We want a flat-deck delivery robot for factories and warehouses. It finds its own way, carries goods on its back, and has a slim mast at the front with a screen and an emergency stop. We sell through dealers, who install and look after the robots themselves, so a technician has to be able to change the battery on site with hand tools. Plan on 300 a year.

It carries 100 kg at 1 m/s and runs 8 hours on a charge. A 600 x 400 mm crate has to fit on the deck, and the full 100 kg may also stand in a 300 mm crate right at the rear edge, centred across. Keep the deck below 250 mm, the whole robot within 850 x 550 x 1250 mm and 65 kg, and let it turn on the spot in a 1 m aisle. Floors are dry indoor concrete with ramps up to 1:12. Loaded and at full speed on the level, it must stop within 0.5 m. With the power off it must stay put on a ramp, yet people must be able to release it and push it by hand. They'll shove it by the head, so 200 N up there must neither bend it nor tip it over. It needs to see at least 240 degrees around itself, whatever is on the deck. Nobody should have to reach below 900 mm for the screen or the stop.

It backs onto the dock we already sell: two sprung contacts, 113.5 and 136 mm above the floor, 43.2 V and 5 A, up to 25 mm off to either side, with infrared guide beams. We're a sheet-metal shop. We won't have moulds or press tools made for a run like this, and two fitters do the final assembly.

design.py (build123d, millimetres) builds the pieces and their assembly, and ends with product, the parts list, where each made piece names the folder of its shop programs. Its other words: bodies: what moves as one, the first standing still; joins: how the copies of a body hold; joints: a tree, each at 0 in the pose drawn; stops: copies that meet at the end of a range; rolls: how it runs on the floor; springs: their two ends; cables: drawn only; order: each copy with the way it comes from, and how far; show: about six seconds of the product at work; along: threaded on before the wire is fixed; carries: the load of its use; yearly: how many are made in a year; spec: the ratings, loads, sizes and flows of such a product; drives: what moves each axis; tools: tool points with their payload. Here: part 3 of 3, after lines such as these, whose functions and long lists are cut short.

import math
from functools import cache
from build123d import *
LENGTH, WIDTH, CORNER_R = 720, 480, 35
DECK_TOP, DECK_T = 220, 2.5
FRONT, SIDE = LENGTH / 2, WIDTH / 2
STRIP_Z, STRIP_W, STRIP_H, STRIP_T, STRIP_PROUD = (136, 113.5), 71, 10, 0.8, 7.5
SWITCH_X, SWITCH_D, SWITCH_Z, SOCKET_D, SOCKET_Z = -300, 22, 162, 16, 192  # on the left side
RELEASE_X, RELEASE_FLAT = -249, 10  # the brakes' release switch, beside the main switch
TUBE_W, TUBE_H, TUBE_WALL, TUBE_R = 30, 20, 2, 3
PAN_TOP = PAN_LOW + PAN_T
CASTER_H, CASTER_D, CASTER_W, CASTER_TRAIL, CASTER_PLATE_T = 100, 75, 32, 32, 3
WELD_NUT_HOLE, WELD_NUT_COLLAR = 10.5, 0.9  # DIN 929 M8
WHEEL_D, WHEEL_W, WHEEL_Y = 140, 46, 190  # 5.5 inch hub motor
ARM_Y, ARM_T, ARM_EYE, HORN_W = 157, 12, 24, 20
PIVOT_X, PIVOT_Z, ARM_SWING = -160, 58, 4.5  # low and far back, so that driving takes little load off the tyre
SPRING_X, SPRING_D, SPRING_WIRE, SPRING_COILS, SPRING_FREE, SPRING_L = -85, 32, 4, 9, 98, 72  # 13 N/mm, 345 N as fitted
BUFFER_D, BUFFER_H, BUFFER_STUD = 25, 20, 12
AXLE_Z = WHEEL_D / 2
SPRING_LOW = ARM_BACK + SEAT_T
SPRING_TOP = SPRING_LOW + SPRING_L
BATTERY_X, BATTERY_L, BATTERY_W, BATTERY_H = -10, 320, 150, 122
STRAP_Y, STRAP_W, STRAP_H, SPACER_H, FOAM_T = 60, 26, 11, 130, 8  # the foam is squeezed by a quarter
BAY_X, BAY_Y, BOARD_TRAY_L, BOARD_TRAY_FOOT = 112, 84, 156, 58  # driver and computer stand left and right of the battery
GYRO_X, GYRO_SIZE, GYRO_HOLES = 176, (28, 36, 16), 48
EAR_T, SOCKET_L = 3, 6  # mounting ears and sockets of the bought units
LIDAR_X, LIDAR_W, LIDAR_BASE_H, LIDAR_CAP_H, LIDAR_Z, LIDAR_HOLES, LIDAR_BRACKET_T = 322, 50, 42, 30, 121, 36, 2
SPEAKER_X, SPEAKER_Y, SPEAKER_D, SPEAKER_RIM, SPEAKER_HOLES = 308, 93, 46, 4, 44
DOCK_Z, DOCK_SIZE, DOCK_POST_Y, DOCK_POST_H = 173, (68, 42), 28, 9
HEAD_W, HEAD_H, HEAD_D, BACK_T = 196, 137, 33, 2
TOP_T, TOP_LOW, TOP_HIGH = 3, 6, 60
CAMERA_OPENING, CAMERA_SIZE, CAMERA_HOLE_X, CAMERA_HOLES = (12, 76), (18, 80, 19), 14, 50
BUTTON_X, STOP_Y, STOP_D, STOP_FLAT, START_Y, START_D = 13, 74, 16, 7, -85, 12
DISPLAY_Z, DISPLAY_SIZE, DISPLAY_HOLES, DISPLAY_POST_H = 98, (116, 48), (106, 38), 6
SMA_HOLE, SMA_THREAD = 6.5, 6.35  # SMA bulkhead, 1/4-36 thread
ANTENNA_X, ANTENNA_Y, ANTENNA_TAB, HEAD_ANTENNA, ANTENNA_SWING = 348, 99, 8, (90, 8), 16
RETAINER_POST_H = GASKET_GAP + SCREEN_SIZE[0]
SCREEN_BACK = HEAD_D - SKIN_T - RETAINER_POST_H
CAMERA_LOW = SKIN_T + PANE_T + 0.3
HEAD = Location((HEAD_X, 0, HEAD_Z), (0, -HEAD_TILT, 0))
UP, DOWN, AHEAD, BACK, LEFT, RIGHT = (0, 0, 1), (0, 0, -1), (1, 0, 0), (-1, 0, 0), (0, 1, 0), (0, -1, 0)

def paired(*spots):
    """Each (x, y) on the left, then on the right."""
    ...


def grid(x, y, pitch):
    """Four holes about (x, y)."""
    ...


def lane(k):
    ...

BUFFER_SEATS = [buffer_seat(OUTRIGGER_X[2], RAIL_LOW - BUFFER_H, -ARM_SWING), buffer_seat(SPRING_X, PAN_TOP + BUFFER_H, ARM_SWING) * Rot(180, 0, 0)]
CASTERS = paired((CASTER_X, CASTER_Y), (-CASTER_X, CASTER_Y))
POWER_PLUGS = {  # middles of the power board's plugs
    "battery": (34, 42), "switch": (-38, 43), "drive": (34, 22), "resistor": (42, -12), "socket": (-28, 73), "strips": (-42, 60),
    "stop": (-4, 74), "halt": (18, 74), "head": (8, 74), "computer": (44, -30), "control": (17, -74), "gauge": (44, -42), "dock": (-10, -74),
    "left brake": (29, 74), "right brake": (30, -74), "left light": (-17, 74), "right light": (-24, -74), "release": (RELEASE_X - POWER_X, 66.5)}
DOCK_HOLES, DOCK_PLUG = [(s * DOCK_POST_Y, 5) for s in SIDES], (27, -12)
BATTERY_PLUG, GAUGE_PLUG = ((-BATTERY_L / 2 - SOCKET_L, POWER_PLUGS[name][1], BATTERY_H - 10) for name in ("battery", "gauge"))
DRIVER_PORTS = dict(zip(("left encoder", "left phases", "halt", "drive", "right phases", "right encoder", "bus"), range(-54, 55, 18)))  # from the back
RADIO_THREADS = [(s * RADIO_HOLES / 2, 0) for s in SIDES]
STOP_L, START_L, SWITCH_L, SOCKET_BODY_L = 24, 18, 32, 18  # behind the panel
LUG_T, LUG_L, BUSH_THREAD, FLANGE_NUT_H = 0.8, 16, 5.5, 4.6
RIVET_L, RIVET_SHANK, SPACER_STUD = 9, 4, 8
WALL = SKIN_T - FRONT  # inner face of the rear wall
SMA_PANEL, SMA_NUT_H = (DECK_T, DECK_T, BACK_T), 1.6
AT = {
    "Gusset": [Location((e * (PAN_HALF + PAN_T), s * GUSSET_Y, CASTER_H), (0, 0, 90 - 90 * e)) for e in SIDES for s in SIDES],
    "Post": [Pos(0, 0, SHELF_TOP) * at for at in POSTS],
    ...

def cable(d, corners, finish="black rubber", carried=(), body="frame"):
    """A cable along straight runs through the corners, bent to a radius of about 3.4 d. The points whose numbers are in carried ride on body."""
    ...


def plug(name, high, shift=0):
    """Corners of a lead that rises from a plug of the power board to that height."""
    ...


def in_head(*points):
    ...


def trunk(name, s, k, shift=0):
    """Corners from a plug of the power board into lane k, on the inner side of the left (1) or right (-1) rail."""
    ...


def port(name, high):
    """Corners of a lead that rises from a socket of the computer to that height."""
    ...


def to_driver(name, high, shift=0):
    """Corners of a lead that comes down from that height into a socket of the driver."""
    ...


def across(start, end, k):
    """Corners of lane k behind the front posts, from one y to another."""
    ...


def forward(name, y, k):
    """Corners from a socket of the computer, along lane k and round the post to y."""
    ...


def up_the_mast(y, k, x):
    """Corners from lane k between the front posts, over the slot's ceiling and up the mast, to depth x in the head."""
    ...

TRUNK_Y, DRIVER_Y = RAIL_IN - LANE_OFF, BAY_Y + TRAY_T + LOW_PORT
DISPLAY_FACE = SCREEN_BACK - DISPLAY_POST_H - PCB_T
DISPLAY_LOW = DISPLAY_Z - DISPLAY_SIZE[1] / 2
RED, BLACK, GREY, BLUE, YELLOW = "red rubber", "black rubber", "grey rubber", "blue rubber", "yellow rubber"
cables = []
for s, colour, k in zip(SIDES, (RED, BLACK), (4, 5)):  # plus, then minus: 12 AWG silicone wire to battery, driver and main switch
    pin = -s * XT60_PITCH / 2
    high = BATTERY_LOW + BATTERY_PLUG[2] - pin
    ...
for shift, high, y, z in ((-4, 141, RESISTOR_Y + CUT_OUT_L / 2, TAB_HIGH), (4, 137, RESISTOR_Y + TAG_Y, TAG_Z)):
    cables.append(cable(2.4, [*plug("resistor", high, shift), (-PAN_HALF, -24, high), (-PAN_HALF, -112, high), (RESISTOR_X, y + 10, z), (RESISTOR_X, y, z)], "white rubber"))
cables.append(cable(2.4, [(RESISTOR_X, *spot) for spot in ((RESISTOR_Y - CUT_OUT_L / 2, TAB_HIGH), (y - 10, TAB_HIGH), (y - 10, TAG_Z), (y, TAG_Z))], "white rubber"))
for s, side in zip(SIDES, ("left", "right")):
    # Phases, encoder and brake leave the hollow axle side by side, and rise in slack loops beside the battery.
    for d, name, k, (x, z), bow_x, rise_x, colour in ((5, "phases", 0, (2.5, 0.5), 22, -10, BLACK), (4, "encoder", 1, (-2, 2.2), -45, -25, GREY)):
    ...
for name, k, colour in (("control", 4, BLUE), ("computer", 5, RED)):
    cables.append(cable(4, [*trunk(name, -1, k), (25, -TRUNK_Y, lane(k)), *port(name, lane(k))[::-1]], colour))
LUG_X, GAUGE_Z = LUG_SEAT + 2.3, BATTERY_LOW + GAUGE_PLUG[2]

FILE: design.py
cables += [
    cable(2.4, [*plug("strips", STRIP_Z[0], 2.5), (-326, 30, STRIP_Z[0]), (LUG_X, 30, STRIP_Z[0]), (LUG_X, LUG_L, STRIP_Z[0])], RED),
    cable(2.4, [*plug("strips", 130, -2.5), (-324, 60, 130), (-324, 30, STRIP_Z[1]), (LUG_X, 30, STRIP_Z[1]), (LUG_X, LUG_L, STRIP_Z[1])], BLACK),
    cable(3, [*plug("dock", DOCK_Z + DOCK_PLUG[1]), (WALL + DOCK_POST_H - 2, POWER_PLUGS["dock"][1], DOCK_Z + DOCK_PLUG[1]), (WALL + DOCK_POST_H - 2, -DOCK_PLUG[0] - 4, DOCK_Z + DOCK_PLUG[1])], GREY),
    cable(3, [*plug("gauge", GAUGE_Z), (BATTERY_X + GAUGE_PLUG[0], GAUGE_PLUG[1], GAUGE_Z)], BLUE),
    cable(4.5, [*plug("release", SWITCH_Z), (RELEASE_X, SIDE - SWITCH_L, SWITCH_Z)], GREY),
    cable(3, [*trunk("halt", 1, 6), (BAY_X + DRIVER_PORTS["halt"] - 16, TRUNK_Y, lane(6)), *to_driver("halt", lane(6))], YELLOW),
    cable(4, [*forward("bus", DRIVER_Y, 4), *to_driver("bus", lane(4))], BLUE),
    cable(5, [*forward("lidar", 0, 5), (232, 0, lane(5)), (265, 0, LIDAR_Z + 14), (LIDAR_X - LIDAR_W / 2 - SOCKET_L, 0, LIDAR_Z + 14)], BLUE),
    cable(3, [*port("gyro", lane(9)), (GYRO_X, -STRAP_Y, lane(9)), (GYRO_X, 0, lane(9)), (GYRO_X, 0, PAN_TOP + GYRO_SIZE[2] + SOCKET_L)]),
    cable(4, [*trunk("stop", 1, 2), *across(TRUNK_Y, 10.5, 2), *up_the_mast(10.5, 2, 12), *in_head((BUTTON_X, STOP_Y, 62), (BUTTON_X, STOP_Y, HEAD_H - STOP_L))], YELLOW),
    cable(4, [*trunk("head", 1, 3), *across(TRUNK_Y, 3.5, 3), *up_the_mast(3.5, 3, DISPLAY_FACE - 4), *in_head((DISPLAY_FACE - 4, 3.5, DISPLAY_LOW - SOCKET_L))], RED),
    cable(4, [*forward("network", -3.5, 2), *up_the_mast(-3.5, 2, DISPLAY_FACE - 4), *in_head((DISPLAY_FACE - 4, -3.5, DISPLAY_LOW - SOCKET_L))], BLUE),
    cable(4, [*forward("camera", -10.5, 3), *up_the_mast(-10.5, 3, 11),
              *in_head((11, -64, 56), (HEAD_D / 2, -64, CAMERA_LOW + 10), (HEAD_D / 2, -CAMERA_SIZE[1] / 2 - SOCKET_L, CAMERA_LOW + 10))]),
    cable(1, in_head((SCREEN_BACK, -35, 55), (DISPLAY_FACE - 1, -35, 55), (DISPLAY_FACE - 1, -35, DISPLAY_LOW)), "orange plastic"),
    cable(2.4, in_head((BUTTON_X, START_Y, HEAD_H - START_L), (BUTTON_X, START_Y, DISPLAY_Z + 8), (BUTTON_X, -DISPLAY_SIZE[0] / 2, DISPLAY_Z + 8)), GREY),
    cable(1.8, in_head((BACK_T + 6, -HEAD_ANTENNA[0], HEAD_ANTENNA[1]), (BUTTON_X + 1, -HEAD_ANTENNA[0], HEAD_ANTENNA[1]), (BUTTON_X, -76, DISPLAY_Z - 8), (BUTTON_X, -DISPLAY_SIZE[0] / 2, DISPLAY_Z - 8))),
]


# ---------------------------------------------------------------- product

def every(name):
    return [f"{name}-{k + 1}" for k in range(len(AT[name]))]


def some(name, *numbers):
    return [f"{name}-{k}" for k in numbers]


def caster(k):
    return [f"Caster {part}-{k}" for part in ("plate", "fork", "wheel")]


def joined(copies, to, how):
    return [[copy, to, how] for copy in copies]


def made(name, material, finish, **more):
    return {name: {"folder": name.lower().replace(" ", "_"), "material": material, "finish": finish, **more}}


def bought(name, what, finish=None, **more):
    return {name: {"bought": what, **({"finish": finish} if finish else {}), **more}}


def thread(d, start, end, spots=((0, 0),), male=False, pitch=None):
    return [{"male": male, "d": d, "pitch": pitch or {3: 0.5, 4: 0.7, 6: 1, 8: 1.25}.get(d, 1), "from": [x, y, start], "to": [x, y, end]} for x, y in spots]


def put(copies, way=None, travel=40, **more):
    return {"put": [copies] if isinstance(copies, str) else copies, **({"from": list(way), "travel": travel} if way else {}), **more}


def group(name, *steps):
    return {"group": name, "steps": list(steps)}


S235, S355, DC01, GALVANISED = "mild steel S235", "structural steel S355", "steel DC01", "galvanised steel DX51D"
WHITE_COAT, BLACK_COAT, ZINC, DARK = "#f2f2f0 paint", "#1e1f21 paint", "zinc steel", "blackened steel"
MOTOR = "5.5 inch brushless hub motor 48 V 150 W, 5 N m, 1024-line encoder, spring-applied twin-disc brake 12 N m 36 V 10 W, IP54"
BRAKING_RESISTOR = "aluminium-housed resistor 10 ohm 50 W with thermal cut-out 100 C, 48 V DC 6 A"
CASTER = "swivel plate caster 75 x 32, round polyurethane tread, 150 kg"
ANTENNA = "stub antenna with SMA plug"
SMA_PITCH = 25.4 / 36
OUT = tuple(Vector(in_head(AHEAD)[0] - HEAD.position))  # out through the screen
IN = tuple(-Vector(OUT))
HEAD_UP = tuple(Vector(in_head(UP)[0] - HEAD.position))
HEAD_DOWN = tuple(-Vector(HEAD_UP))
CASTER_NAMES = ("front left", "front right", "rear left", "rear right")

pieces = {
    **made("Bottom plate", S235, BLACK_COAT), **made("Gusset", S235, BLACK_COAT), **made("Post", S235, BLACK_COAT), **made("Rail", S235, BLACK_COAT),
    **made("Cross tube", S235, BLACK_COAT), **made("Outrigger", S235, BLACK_COAT), **made("Mast plate", S235, BLACK_COAT), **made("Pivot bracket", S235, BLACK_COAT),
    **made("Skirt bracket", S235, BLACK_COAT), **made("Mast packer", S235, BLACK_COAT), **made("Head lug", S235, WHITE_COAT),
    **made("Swing arm", S355, ZINC), **made("Pivot boss", S355, ZINC), **made("Axle pad", S235, ZINC), **made("Spring seat", S235, ZINC),

    **made("Spring plate", S235, BLACK_COAT), **made("Suspension spring", "spring steel", DARK), **made("Spring cap", "free-cutting steel 11SMnPb30", ZINC),
    **made("Pivot pin", "steel C45", DARK), **made("Axle clamp", "aluminium 6061-T6", "aluminium"),
    **made("Battery tray", GALVANISED, ZINC), **made("Battery strap", GALVANISED, ZINC), **made("Board tray", GALVANISED, ZINC), **made("Lidar bracket", GALVANISED, ZINC),
    **made("Battery pad", "rubber EPDM", BLACK), **made("Strap pad", "foam", BLACK),
    **made("Power board", "FR4", "green plastic"), **made("Dock board", "FR4", "black plastic"),
    **made("Rear skirt", DC01, WHITE_COAT), **made("Front skirt", DC01, WHITE_COAT), **made("Slot floor", DC01, WHITE_COAT),
    **made("Slot ceiling", DC01, BLACK_COAT), **made("Deck rim", DC01, BLACK_COAT), **made("Deck", S235, BLACK_COAT),
    **made("Contact insulator", "acetal (POM)", "white plastic"), **made("Charging strip", "brass C260", "nickel"), **made("Rear window", "acrylic", "#26050a plastic"),
    **made("Mast foot", S235, WHITE_COAT), **made("Mast front", DC01, WHITE_COAT), **made("Mast back", DC01, WHITE_COAT), **made("Mast top plate", S235, WHITE_COAT),
    **made("Head back plate", DC01, WHITE_COAT), **made("Head shell", DC01, WHITE_COAT), **made("Head tab", S235, WHITE_COAT),
    **made("Screen gasket", "foam", BLACK), **made("Screen retainer", GALVANISED, ZINC), **made("Camera window", "acrylic", "clear"),
    **bought("Motor stator", MOTOR, "steel", grams=1350), **bought("Motor rotor", MOTOR, "aluminium", grams=950),
    **bought("Motor bearing", MOTOR, "steel", grams=40), **bought("Tyre", MOTOR, BLACK, material="rubber NR", grams=260),
    **bought("Brake magnet", MOTOR, "steel", grams=370), **bought("Brake lining", MOTOR, "dark grey paint", grams=20),
    **bought("Caster plate", CASTER, ZINC, grams=200), **bought("Caster fork", CASTER, ZINC, grams=210), **bought("Caster wheel", CASTER, "dark grey plastic", grams=125),
    **bought("Bush", "flanged sintered bronze bush 16 x 20 x 16", "bronze", material="sintered bronze", grams=14),
    **bought("Buffer", "rubber buffer 25 x 20 with stud M6x12", BLACK, material="rubber NR", grams=20, threads=thread(6, 0, -BUFFER_STUD, male=True)),
    **bought("Battery", "LiFePO4 battery pack 38.4 V 25 Ah with BMS protection, thermistor, CAN charge gauge and handle", "blue plastic", grams=9000),
    **bought("Motor driver", "two-channel servo motor driver 24-48 V, 15 A, 30 A peak, CAN, quick-stop input", "black paint", material="aluminium 6063-T6", grams=430),
    **bought("Computer", "fanless navigation computer 12 V 15 W", "aluminium", material="aluminium 6063-T6", grams=550),
    **bought("Braking resistor", BRAKING_RESISTOR, "#b8923a paint", material="aluminium 6063-T6", grams=30), **bought("Thermal cut-out", BRAKING_RESISTOR, "dark grey paint", grams=5),
    **bought("Router", "4G and WLAN radio module, USB 5 V 2 W", "dark grey paint", grams=70, threads=thread(3, 0, 7, RADIO_THREADS)),
    **bought("Call radio", "433 MHz call-button radio module, USB 5 V 0.5 W", "dark grey paint", grams=60, threads=thread(3, 0, 7, RADIO_THREADS)),
    **bought("Orientation sensor", "six-axis inertial sensor, USB 5 V 0.2 W", "#c0281e paint", grams=35),
    **bought("Lidar", "single-line lidar sensor 270 degrees 25 m, 12 V 2 W", "#101012 plastic", grams=150, threads=thread(3, 0, 6, grid(0, 0, (LIDAR_HOLES,) * 2))),
    **bought("Speaker", "speaker 54 mm 4 ohm 3 W with tapped frame", "black plastic", grams=55, threads=thread(3, 0, -4, grid(0, 0, (SPEAKER_HOLES,) * 2))),
    **bought("Light strip", "LED light strip 5 V 0.7 W in an opal sleeve", "#e2e0da plastic", grams=12),
    **bought("Touchscreen", "7 inch touchscreen module 1024 x 600, 3.3 V 2 W", "#2c2a30 plastic", grams=170),
    **bought("Display board", "Android display controller board 12 V 5 W with WLAN", "green plastic", grams=70),
    **bought("Depth camera", "depth camera 79 x 63 degrees, USB 5 V 2 W", "#101012 plastic", grams=45, threads=thread(3, CAMERA_SIZE[2], CAMERA_SIZE[2] - 6, paired((CAMERA_HOLE_X - HEAD_D / 2, CAMERA_HOLES / 2)))),
    **bought("Emitter", "infrared LED 5 mm 940 nm", "#101012 plastic", grams=0.3),
    **bought("Stop button", "emergency stop switch 16 mm, latching, two NC contacts 3 A", "#a0101c paint", grams=30, threads=thread(STOP_D, 0, -STOP_L, male=True)),
    **bought("Start button", "push-button switch 12 mm 2 A", "steel", grams=9, threads=thread(START_D, 0, -START_L, male=True)),
    **bought("Main switch", "latching main switch 22 mm 48 V DC 20 A", "steel", grams=45, threads=thread(SWITCH_D, 0, -SWITCH_L, male=True)),
    **bought("Release switch", "two-position rotary switch 22 mm, two NO and one NC contact, 48 V DC 2 A", "black plastic", grams=40, threads=thread(SWITCH_D, 0, -SWITCH_L, male=True)),
    **bought("Charging socket", "GX16 two-pole charging socket 7 A with female contacts and cap", "steel", grams=14, threads=thread(SOCKET_D, 0, -SOCKET_BODY_L, male=True)),
    **bought("Stop button nut", "slotted ring nut M16 x 1", "steel", grams=2, threads=thread(STOP_D, 0, 4)),
    **bought("Start button nut", "panel nut M12 x 1", "steel", grams=1, threads=thread(START_D, 0, 2.5)),
    **{name: {"bought": "panel nut M22 x 1", "finish": "steel", "grams": 4, "threads": thread(SWITCH_D, 0, 3)} for name in ("Main switch nut", "Release switch nut")},
    **bought("Charging socket nut", "panel nut M16 x 1", "steel", grams=3, threads=thread(SOCKET_D, 0, 3)),
    **bought("Antenna socket", "SMA bulkhead socket", "brass", grams=3, threads=thread(SMA_THREAD, 0, 8.5, male=True, pitch=SMA_PITCH)),
    **bought("Antenna nut", "SMA panel nut 1/4-36", "brass", grams=0.4, threads=thread(SMA_THREAD, 0, SMA_NUT_H, pitch=SMA_PITCH)),
    **bought("Antenna plug", ANTENNA, "brass", grams=2, threads=thread(SMA_THREAD, 0, 5.5, pitch=SMA_PITCH)),
    **bought("Antenna elbow", ANTENNA, "brass", grams=4, threads=thread(SMA_THREAD, 0, 5.5, pitch=SMA_PITCH)),
    **bought("Antenna whip", ANTENNA, "black plastic", grams=3), **bought("Antenna rod", ANTENNA, "black plastic", grams=3),
    **bought("Grommet", "oval rubber grommet 42 x 16", BLACK, material="rubber EPDM", grams=3),
    **bought("Cable clip", "self-adhesive cable clip 16 x 16", "white plastic", material="PA6", grams=0.8),
    **{name: {"bought": "self-adhesive cable clamp", "finish": "white plastic", "material": "PA6", "grams": 2} for name in ("Motor lead clamp", "Trunk clamp")},
    **bought("Rivet nut", "flush rivet nut M3, grip 0.5 to 2.5", ZINC, material=S235, grams=0.8, threads=thread(3, -RIVET_SHANK, -RIVET_L)),
    **bought("Ring lug", "ring terminal M4 for 1.5 mm2", "tin", material="copper", grams=1),
    **bought("Weld nut", "weld nut DIN 929 M8", BLACK_COAT, material=S235, grams=6, threads=thread(8, -WELD_NUT_COLLAR, 6.5 - WELD_NUT_COLLAR)),
    **bought("Strip stud", "brass weld stud ISO 13918 M4x30", "nickel", material="brass C260", grams=2.5, threads=thread(4, 1, 30, male=True)),
    **bought("Insulator stud", "weld stud ISO 13918 M4x16", "steel", material=S235, grams=1.6, threads=thread(4, 1, 16, male=True)),
    **bought("Dock board bush", "weld bush ISO 13918 M3 5x9", "steel", material=S235, grams=1, threads=thread(3, DOCK_POST_H, DOCK_POST_H - BUSH_THREAD)),
    **bought("Retainer bush", "weld bush ISO 13918 M3 5x8", "steel", material=S235, grams=1, threads=thread(3, RETAINER_POST_H, RETAINER_POST_H - BUSH_THREAD)),
    **bought("Ceiling spacer", "hexagon spacer M3x20, tapped through", ZINC, grams=3, threads=thread(3, 0, TUBE_H)),
    **bought("Strap spacer", "hexagon spacer M4x130, male and female", ZINC, material=S235, grams=43,
             threads=thread(4, 0, -SPACER_STUD, male=True) + thread(4, SPACER_H, SPACER_H - SPACER_STUD - 2)),
    **{name: {"bought": "flange nut DIN 6923 M4", "finish": ZINC, "grams": 1.3, "threads": thread(4, 0, FLANGE_NUT_H)} for name in ("Strip nut", "Insulator nut")},
    **bought("Caster screw", "ISO7380 M8x16"), **bought("Clamp screw", "ISO4762 M6x25"), **bought("Pin clip", "DIN6799 12"),
    **bought("Preload screw", "ISO4026 M10x60"), **bought("Preload nut", "ISO4032 M10"),
    **bought("Mast screw", "ISO10642 M4x16", DARK), **bought("Head screw", "ISO7380 M4x8", DARK), **bought("Deck screw", "ISO10642 M3x8", DARK),
    **bought("Power board standoff", "STANDOFF M3x10"), **bought("Display standoff", "STANDOFF M3x6"),
    **bought("Frame screw", "ISO10642 M3x12", DARK), **bought("Shell lug screw", "ISO7380 M4x10", DARK), **bought("Skirt bracket screw", "ISO7380 M3x8", DARK),
    **bought("Gyro screw", "ISO7380 M4x10"), **bought("Radio screw", "ISO7380 M3x8"), **bought("Resistor screw", "ISO7380 M3x8"), **bought("Lug nut", "ISO4032 M4"),
    **{name: {"bought": "CLINCH M3"} for name in ("Rear clinch nut", "Front clinch nut", "Skirt bracket nut", "Resistor nut")},
    **{name: {"bought": "CLINCH M4"} for name in ("Tray clinch nut", "Head clinch nut", "Pan nut", "Underside nut", "Lidar bracket nut")},
    **{name: {"bought": "ISO7380 M4x8"} for name in ("Board tray screw", "Unit screw", "Strap screw", "Lidar bracket screw", "Skirt screw")},
    **{name: {"bought": "ISO7380 M3x6", "finish": DARK} for name in ("Lidar screw", "Power board screw", "Floor screw", "Ceiling screw", "Dock board screw",
                                                                   "Shell screw", "Retainer screw", "Display screw", "Camera screw", "Speaker screw")},
}

# Frame and arms are MIG welded in jigs, the skins and the mast TIG welded, nuts projection welded, studs and bushes discharge welded.
# The deck frame is welded face down on a flat table, on flanks and undersides only, so its top needs no grinding and its tubes are vented.
# The mast's two channels are welded into one box along the whole of both flanks, and ground flush.
# Screws of the running gear and the mast go in with medium thread locker, the axle clamps' at 4 N m; the locker is not listed as a join
joins = [
    *joined(every("Gusset") + every("Post") + some("Pivot bracket", 1, 2) + some("Skirt bracket", 1, 2) + every("Weld nut"), "Bottom plate-1", "weld"),
    *joined(some("Post", 1, 2), "Cross tube-3", "weld"),
    *joined(every("Power board standoff") + every("Pan nut") + every("Underside nut") + every("Resistor nut"), "Bottom plate-1", "press"),
    *[[rivet, tube, "crimp"] for rivet, tube in zip(every("Rivet nut"), some("Cross tube", 1, 1) + some("Outrigger", 7, 8))],
    *joined(every("Lidar bracket nut"), "Lidar bracket-1", "press"), ["Battery pad-1", "Battery tray-1", "glue"],
    *joined(every("Rear clinch nut"), "Rear skirt-1", "press"), *joined(every("Front clinch nut"), "Front skirt-1", "press"),
    *joined(some("Light strip", 1, 2), "Front skirt-1", "glue"), *joined(some("Light strip", 3, 4) + ["Rear window-1"], "Rear skirt-1", "glue"),
    *joined(some("Cable clip", 1, 2, 3, 5, 6, 7), "Rear skirt-1", "glue"), *joined(some("Cable clip", 4, 8), "Front skirt-1", "glue"),
    *joined(every("Insulator stud") + every("Dock board bush"), "Rear skirt-1", "weld"), ["Emitter-1", "Dock board-1", "solder"],
    ["Deck rim-1", "Slot ceiling-1", "weld"], ["Grommet-1", "Mast plate-1", "snap"], ["Mast front-1", "Mast back-1", "weld"],
    *[[half, end, "weld"] for half in ("Mast front-1", "Mast back-1") for end in ("Mast foot-1", "Mast top plate-1")],
    *joined(every("Head clinch nut"), "Head back plate-1", "press"), *joined(some("Head tab", 1, 2) + some("Head lug", 1, 2) + every("Retainer bush"), "Head shell-1", "weld"),
    *joined(["Screen gasket-1", "Camera window-1"], "Head shell-1", "glue"), ["Touchscreen-1", "Screen gasket-1", "glue"],
    *joined(every("Display standoff"), "Screen retainer-1", "press"),
]
bodies, joints, stops, springs, drives, modules = {"frame": ["Bottom plate-1"]}, [], [], [], [], []
for k, s, side in ((1, 1, "left"), (2, -1, "right")):
    arm, wheel, outboard, inboard = side + " arm", side + " wheel", (0, s, 0), (0, -s, 0)
    bushes, buffers = some("Bush", 2 * k - 1, 2 * k), some("Buffer", 2 * k - 1, 2 * k)
    screws, nuts, unit_screws = (every(name)[4 * k - 4:4 * k] for name in ("Clamp screw", "Tray clinch nut", "Unit screw"))
    welded = [f"{name}-{k}" for name in ("Pivot boss", "Axle pad", "Spring seat")]
    fixed = [f"Motor stator-{k}", f"Brake magnet-{k}"]
    turning = [f"Motor rotor-{k}", f"Tyre-{k}", *some("Brake lining", 2 * k - 1, 2 * k), *some("Motor bearing", 2 * k - 1, 2 * k)]
    joins += [
        *joined([f"Post-{k + 2}", f"Pivot bracket-{k}", "Mast plate-1"] + every("Cross tube") + every("Outrigger")[k - 1::2], f"Rail-{k}", "weld"),
        *joined([f"Rail-{k}", f"Outrigger-{k + 2}"], f"Spring plate-{k}", "weld"),
        *joined(welded, f"Swing arm-{k}", "weld"), *joined(bushes, f"Pivot boss-{k}", "press"),
        *joined(nuts, f"Board tray-{k}", "press"), [f"Strap pad-{k}", f"Battery strap-{k}", "glue"],
        [f"Motor lead clamp-{k}", f"Rail-{k}", "glue"], [f"Trunk clamp-{k}", f"Pivot bracket-{k}", "glue"], [f"Trunk clamp-{k + 2}", f"Post-{k}", "glue"],
        [f"Strip stud-{k}", f"Charging strip-{k}", "weld"], [f"Skirt bracket nut-{k}", f"Skirt bracket-{k}", "press"],
    ]
    bodies[arm] = [f"Swing arm-{k}", f"Axle clamp-{k}"] + welded + fixed + bushes + buffers + screws
    bodies[wheel] = turning
    joints += [
        {"name": side + " suspension", "type": "hinge", "on": "frame", "moves": arm, "at": [PIVOT_X, s * ARM_Y, PIVOT_Z], "axis": LEFT, "range": [-ARM_SWING, ARM_SWING]},
        {"name": wheel, "type": "hinge", "on": arm, "moves": wheel, "at": [0, s * WHEEL_Y, AXLE_Z], "axis": LEFT},
    ]
    stops += [{"joint": side + " suspension", "at": -ARM_SWING, "between": [buffers[0], f"Outrigger-{k + 4}"]},
              {"joint": side + " suspension", "at": ARM_SWING, "between": [buffers[1], "Bottom plate-1"]}]
    springs.append({"copy": f"Suspension spring-{k}", "from": [arm, [SPRING_X, s * ARM_Y, SPRING_LOW]], "to": ["frame", [SPRING_X, s * ARM_Y, SPRING_TOP]]})
    drives.append({"joint": wheel, "by": [f"Motor stator-{k}", f"Motor rotor-{k}"], "rated": 5, "peak": 9, "speed": 820, "brake": True})
    modules += [
        group(side + " bay", put(f"Board tray-{k}"), put(nuts, inboard, 15), put(("Motor driver-1", "Computer-1")[k - 1], outboard), put(unit_screws, outboard, 15)),
        put(f"@{side} bay", path=[[0, 0, 5], [0, -s * 100, 0], [0, 0, 200]]), put(every("Board tray screw")[k - 1::2], UP, 15),
        group(arm, put(f"Swing arm-{k}"), put(welded[0], inboard), put(welded[1], DOWN), put(welded[2], UP), put(bushes[0], outboard), put(bushes[1], inboard),
              *[put(buffer, seat.z_axis.direction, 20) for buffer, seat in zip(buffers, BUFFER_SEATS)],
              put(fixed + turning, DOWN, 90), put(f"Axle clamp-{k}", DOWN), put(screws, UP), put(f"Suspension spring-{k}", UP, 20), put(f"Spring cap-{k}", UP, 20)),
        put("@" + arm, outboard, 160), put(f"Pivot pin-{k}", outboard, 160), put(f"Pin clip-{k}", UP, 25),
        put(f"Preload screw-{k}", UP, 70), put(f"Preload nut-{k}", UP, 25),  # the spring goes in at its free length, and the screw winds it down
    ]
for k, (name, (x, y)) in enumerate(zip(CASTER_NAMES, CASTERS), 1):
    bodies[name + " fork"], bodies[name + " caster"] = [f"Caster fork-{k}"], [f"Caster wheel-{k}"]
    joints += [
        {"name": name + " swivel", "type": "hinge", "on": "frame", "moves": name + " fork", "at": [x, y, CASTER_H - 14], "axis": UP},
        {"name": name + " caster", "type": "hinge", "on": name + " fork", "moves": name + " caster", "at": [x - CASTER_TRAIL, y, CASTER_D / 2], "axis": LEFT},
    ]


def antenna_steps(numbers, outward):
    inward = tuple(-Vector(outward))
    return [put(some("Antenna socket", *numbers), inward, 20), put(some("Antenna nut", *numbers), outward, 20)]


order = [
    # Frame: clinch parts go into the loose plates, rivet nuts into the coated weldment
    put("Bottom plate-1"), put(every("Power board standoff") + every("Underside nut") + every("Resistor nut"), DOWN, 15), put(every("Pan nut"), UP, 15),
    put(every("Weld nut"), UP), put(every("Gusset"), DOWN, 70), put(every("Post") + some("Pivot bracket", 1, 2), UP),
    *[step for k in (1, 2) for step in (group(f"bracket {k}", put(f"Skirt bracket-{k}"), put(f"Skirt bracket nut-{k}", DOWN, 15)), put(f"@bracket {k}", AHEAD))],
    group("deck frame", put("Cross tube-1"), put("Rail-1", LEFT), put("Rail-2", RIGHT), put(some("Cross tube", 2, 3) + ["Mast plate-1"], DOWN), put(every("Outrigger"), DOWN),
          put(every("Spring plate"), DOWN)),
    put("@deck frame", UP), put(every("Rivet nut"), UP, 15),
    # Driver, computer and running gear
    *[put(caster(k), DOWN, 100) for k in (1, 2, 3, 4)], put(every("Caster screw"), DOWN, 25), *modules,
    put(some("Motor lead clamp", 1, 2), DOWN, 15), put("Trunk clamp-1", RIGHT, 15), put("Trunk clamp-2", LEFT, 15), put(some("Trunk clamp", 3, 4), BACK, 15),
    # Battery tray and electronics
    put(["Braking resistor-1", "Thermal cut-out-1"], path=[[0, 0, 10], [0, -120, 0]]), put(every("Resistor screw"), UP, 15),
    group("tray", put("Battery tray-1"), put("Battery pad-1", UP)), put("@tray", path=[[0, 0, 5], [15, 0, 0], [0, 0, 200]]), put(every("Strap spacer"), UP, 200),
    put("Orientation sensor-1", UP, 200), put(every("Gyro screw"), UP, 200),
    put("Power board-1", path=[[0, 0, 40], [-120, 0, 0]]), put(every("Power board screw"), UP, 15),
    put(["Router-1", "Call radio-1"], path=[[0, 0, 12], [130, 0, 0]]), put(every("Radio screw"), DOWN, 15),
    group("lidar", put("Lidar bracket-1"), put(every("Lidar bracket nut"), UP, 15), put("Lidar-1", UP), put(every("Lidar screw"), DOWN, 20)),
    put("@lidar", AHEAD, 80), put(every("Lidar bracket screw"), DOWN, 15),
    # Skins
    group("floor", put("Slot floor-1"), put(some("Speaker", 1, 2), DOWN), put(every("Speaker screw"), UP, 15)),
    group("front", put("Front skirt-1"), put(every("Front clinch nut"), DOWN, 15), put("Light strip-1", (-1, -1, 0)), put("Light strip-2", (-1, 1, 0)),
          put("Cable clip-4", RIGHT), put("Cable clip-8", LEFT), put("@floor", UP), put(every("Floor screw"), UP, 15)),
    put("@front", AHEAD, 300), put(some("Skirt bracket screw", 1, 2), UP, 15),
    *[group(f"contact {k}", put(f"Charging strip-{k}"), put(f"Strip stud-{k}", AHEAD), put(f"Contact insulator-{k}", AHEAD), put(f"Strip nut-{k}", AHEAD),
            put(f"Ring lug-{k}", AHEAD), put(f"Lug nut-{k}", AHEAD)) for k in (1, 2)],
    group("dock", put("Dock board-1"), put("Emitter-1", BACK, 15)),
    group("rear", put("Rear skirt-1"), put(every("Insulator stud") + every("Dock board bush"), AHEAD), put(every("Rear clinch nut"), DOWN, 15),
          put("Light strip-3", (1, -1, 0)), put("Light strip-4", (1, 1, 0)), put(some("Cable clip", 1, 2, 3), RIGHT), put(some("Cable clip", 5, 6, 7), LEFT),
          put("Rear window-1", AHEAD), put("@contact 1", AHEAD), put("@contact 2", AHEAD), put(every("Insulator nut"), AHEAD),
          put("@dock", AHEAD), put(every("Dock board screw"), AHEAD, 15),
          put(["Main switch-1", "Release switch-1", "Charging socket-1"], LEFT), put(["Main switch nut-1", "Release switch nut-1", "Charging socket nut-1"], RIGHT)),
    put("@rear", BACK, 460), put(every("Skirt screw"), DOWN, 15),
    # Mast and head
    group("packer", put("Mast packer-1"), *antenna_steps((1, 2), UP)), put("@packer", UP), put("Grommet-1", UP, 20),
    group("mast", put("Mast front-1"), put("Mast back-1", BACK), put("Mast foot-1", DOWN), put("Mast top plate-1", OUT)), put("@mast", UP), put(every("Mast screw"), UP, 25),
    group("back", put("Head back plate-1"), put(every("Head clinch nut"), OUT, 15), *antenna_steps((3,), IN)), put("@back", OUT), put(every("Head screw"), IN, 15),
    group("retainer", put("Screen retainer-1"), put(every("Display standoff"), OUT, 15), put("Depth camera-1", HEAD_DOWN), put(every("Camera screw"), HEAD_UP, 15),
          put("Display board-1", IN), put(every("Display screw"), IN, 15)),
    group("head", put("Head shell-1"), put(every("Retainer bush"), IN), put(some("Head tab", 1, 2) + some("Head lug", 1, 2), IN), put("Screen gasket-1", IN), put("Camera window-1", IN), put("Touchscreen-1", IN),
          put("@retainer", IN), put(every("Retainer screw"), IN, 15),
          put(["Stop button-1", "Start button-1"], HEAD_UP), put(["Stop button nut-1", "Start button nut-1"], path=[list(Vector(HEAD_DOWN) * 24), list(Vector(IN) * 40)])),
    put("@head", OUT, 50), put(every("Shell screw") + every("Shell lug screw"), IN, 15),
    # Battery and deck go in last. The deck carries no lead; under it the battery comes out by four screws and two plugs, and the fuses lie free
    put("Battery-1", UP, 200),
    *[step for k in (1, 2) for step in (group(f"strap {k}", put(f"Battery strap-{k}"), put(f"Strap pad-{k}", DOWN)), put(f"@strap {k}", UP, 80))], put(every("Strap screw"), UP, 15),
    # The nose lies on the slot's walls until the deck's screws draw it up against the frame; it is put straight in its place
    group("nose", put("Slot ceiling-1"), put("Deck rim-1", AHEAD), put(every("Ceiling spacer"), UP), put(every("Ceiling screw"), DOWN, 15)), put("@nose", AHEAD, 300),
    put("Deck-1", path=[[0, 0, 15], [-LENGTH, 0, 0]]), put(every("Deck screw") + some("Frame screw", 1, 2, 3, 4), UP, 15),
    put(["Antenna plug-1", "Antenna whip-1"], UP, 20), put(["Antenna plug-2", "Antenna rod-1"], UP, 20), put(["Antenna elbow-1", "Antenna whip-2"], IN, 20),
]


def swivels(angle):
    return {name + " swivel": angle for name in CASTER_NAMES}


product = {
    "name": "Flat-deck transport robot with mast, 100 kg",
    "yearly": 300,
    "pieces": pieces,
    "bodies": bodies,
    "joins": joins,
    "joints": joints,
    "stops": stops,
    "springs": springs,
    "drives": drives,
    "tools": [{"on": "Deck-1", "at": [-20, 0, DECK_TOP], "payload_kg": 100}],
    "rolls": {"along": AHEAD, "wheels": [["left wheel", "Tyre-1"], ["right wheel", "Tyre-2"], *[[name + " caster", f"Caster wheel-{k}"] for k, name in enumerate(CASTER_NAMES, 1)]]},
    # Rails
    #   38.4 V, 12 A: battery, XT60, 20 A fuse, main switch (2 x 12 AWG), then a relay and two transistors in series, with a 33 ohm precharge,
    #     to the motor driver (XT60, 12 AWG) and, behind a 1 A fuse, to both brakes; over 48 V a chopper switches the braking resistor in,
    #     through its thermal cut-out (white leads, 4.8 A); if the chopper sticks on or the cut-out opens, the controller stops the robot and drops the relay
    #   38.4 V, 0.6 A: from the battery's plug, ahead of main fuse and main switch, through a 1 A fuse and the release switch (grey lead, six cores) to both brakes
    #   43.2 V, 5 A: charging strips or charging socket, each through a diode of its own, and a 7.5 A fuse to the battery
    #   12 V, 3.4 A of 5 A: step-down converter behind the main switch and a 3 A fuse, to the computer (which feeds lidar, USB and speakers), display board and relay coil
    #   5 V, 0.7 A of 2 A: from the 12 V, to the power board's controller, the four light strips, chained along each side, and the dock board
    # Drives and inputs
    #   each hub motor: three phases (5 mm lead) and encoder with Hall sensors (4 mm lead) to its channel of the driver; its brake (3 mm lead) to the power board
    #   the springs press the tyres down with 400 N at any load, of 580 N empty weight. At a friction of 0.6 they grip with 306 N in a forward stop,
    #     against the motors' peak of 257 N, and with 197 N in a forward start, against their rated 143 N
    #   the brakes close without power and hold 343 N; 159 kg on 6 degrees pull with 163 N. The computer reads the slope from the orientation sensor,
    #     takes ramps at 0.5 m/s, and refuses more than 5 degrees (136 N)
    #   the release switch opens the brakes for pushing by hand, whatever main switch, stop button and computers do, and keeps the drives dead meanwhile;
    #     the robot shuts down at 33.6 V with charge left for it, and if the battery's protection has tripped, a charger in the socket feeds it
    #   CAN: computer, driver, power board and the battery's gauge; the power board's controller reads the rails, strips and socket, and works lights and dock board
    #   stop button (yellow leads): two NC contacts on two watched channels. Either, or the controller, cuts the drives and closes the brakes at once, one channel by the
    #     transistors, the other by the relay, and opens the driver's quick-stop loop. Once closed, the brakes stop 159 kg from 1 m/s in 0.5 s (it backs at 0.3 m/s only).
    #     In ordinary stops the driver brakes, in 0.6 s; the computers stay on
    #   lidar and display board: Ethernet; depth camera, orientation sensor and both radios: USB; speakers: the computer's amplifier
    #   touchscreen (flat cable), start button and head antenna: display board; the two antennas beside the mast: router and call radio
    # Each lead ends in a keyed plug, and those to head and skirts have a service loop; plugs and loops are not drawn
    "cables": cables,
    "order": order,
    "show": [
        {"move": {"roll": 600}, "seconds": 2.2},
        {"move": {**swivels(180), "roll": 520}, "light": True, "seconds": 1},
        {"move": {"roll": 0}, "seconds": 2},
        {"move": {**swivels(0), "roll": 80}, "seconds": 0.8},
    ],
    "carries": [{"on": ["Deck-1"], "newtons": 981}],
    "spec": {"size": [LENGTH, WIDTH, 1120], "grams": 55000, "volts": 38.4, "run_hours": 8,
             "loads": [{"on": "Mast top plate-1", "newtons": 200, "way": BACK, "at": list(in_head((0, 0, TOP_HIGH))[0])},  # a hand that pushes the robot along
                       {"on": "Deck-1", "newtons": 981, "way": DOWN, "at": [150 - FRONT, 0, DECK_TOP]}]},  # the full load as a 300 crate at the rear edge
}
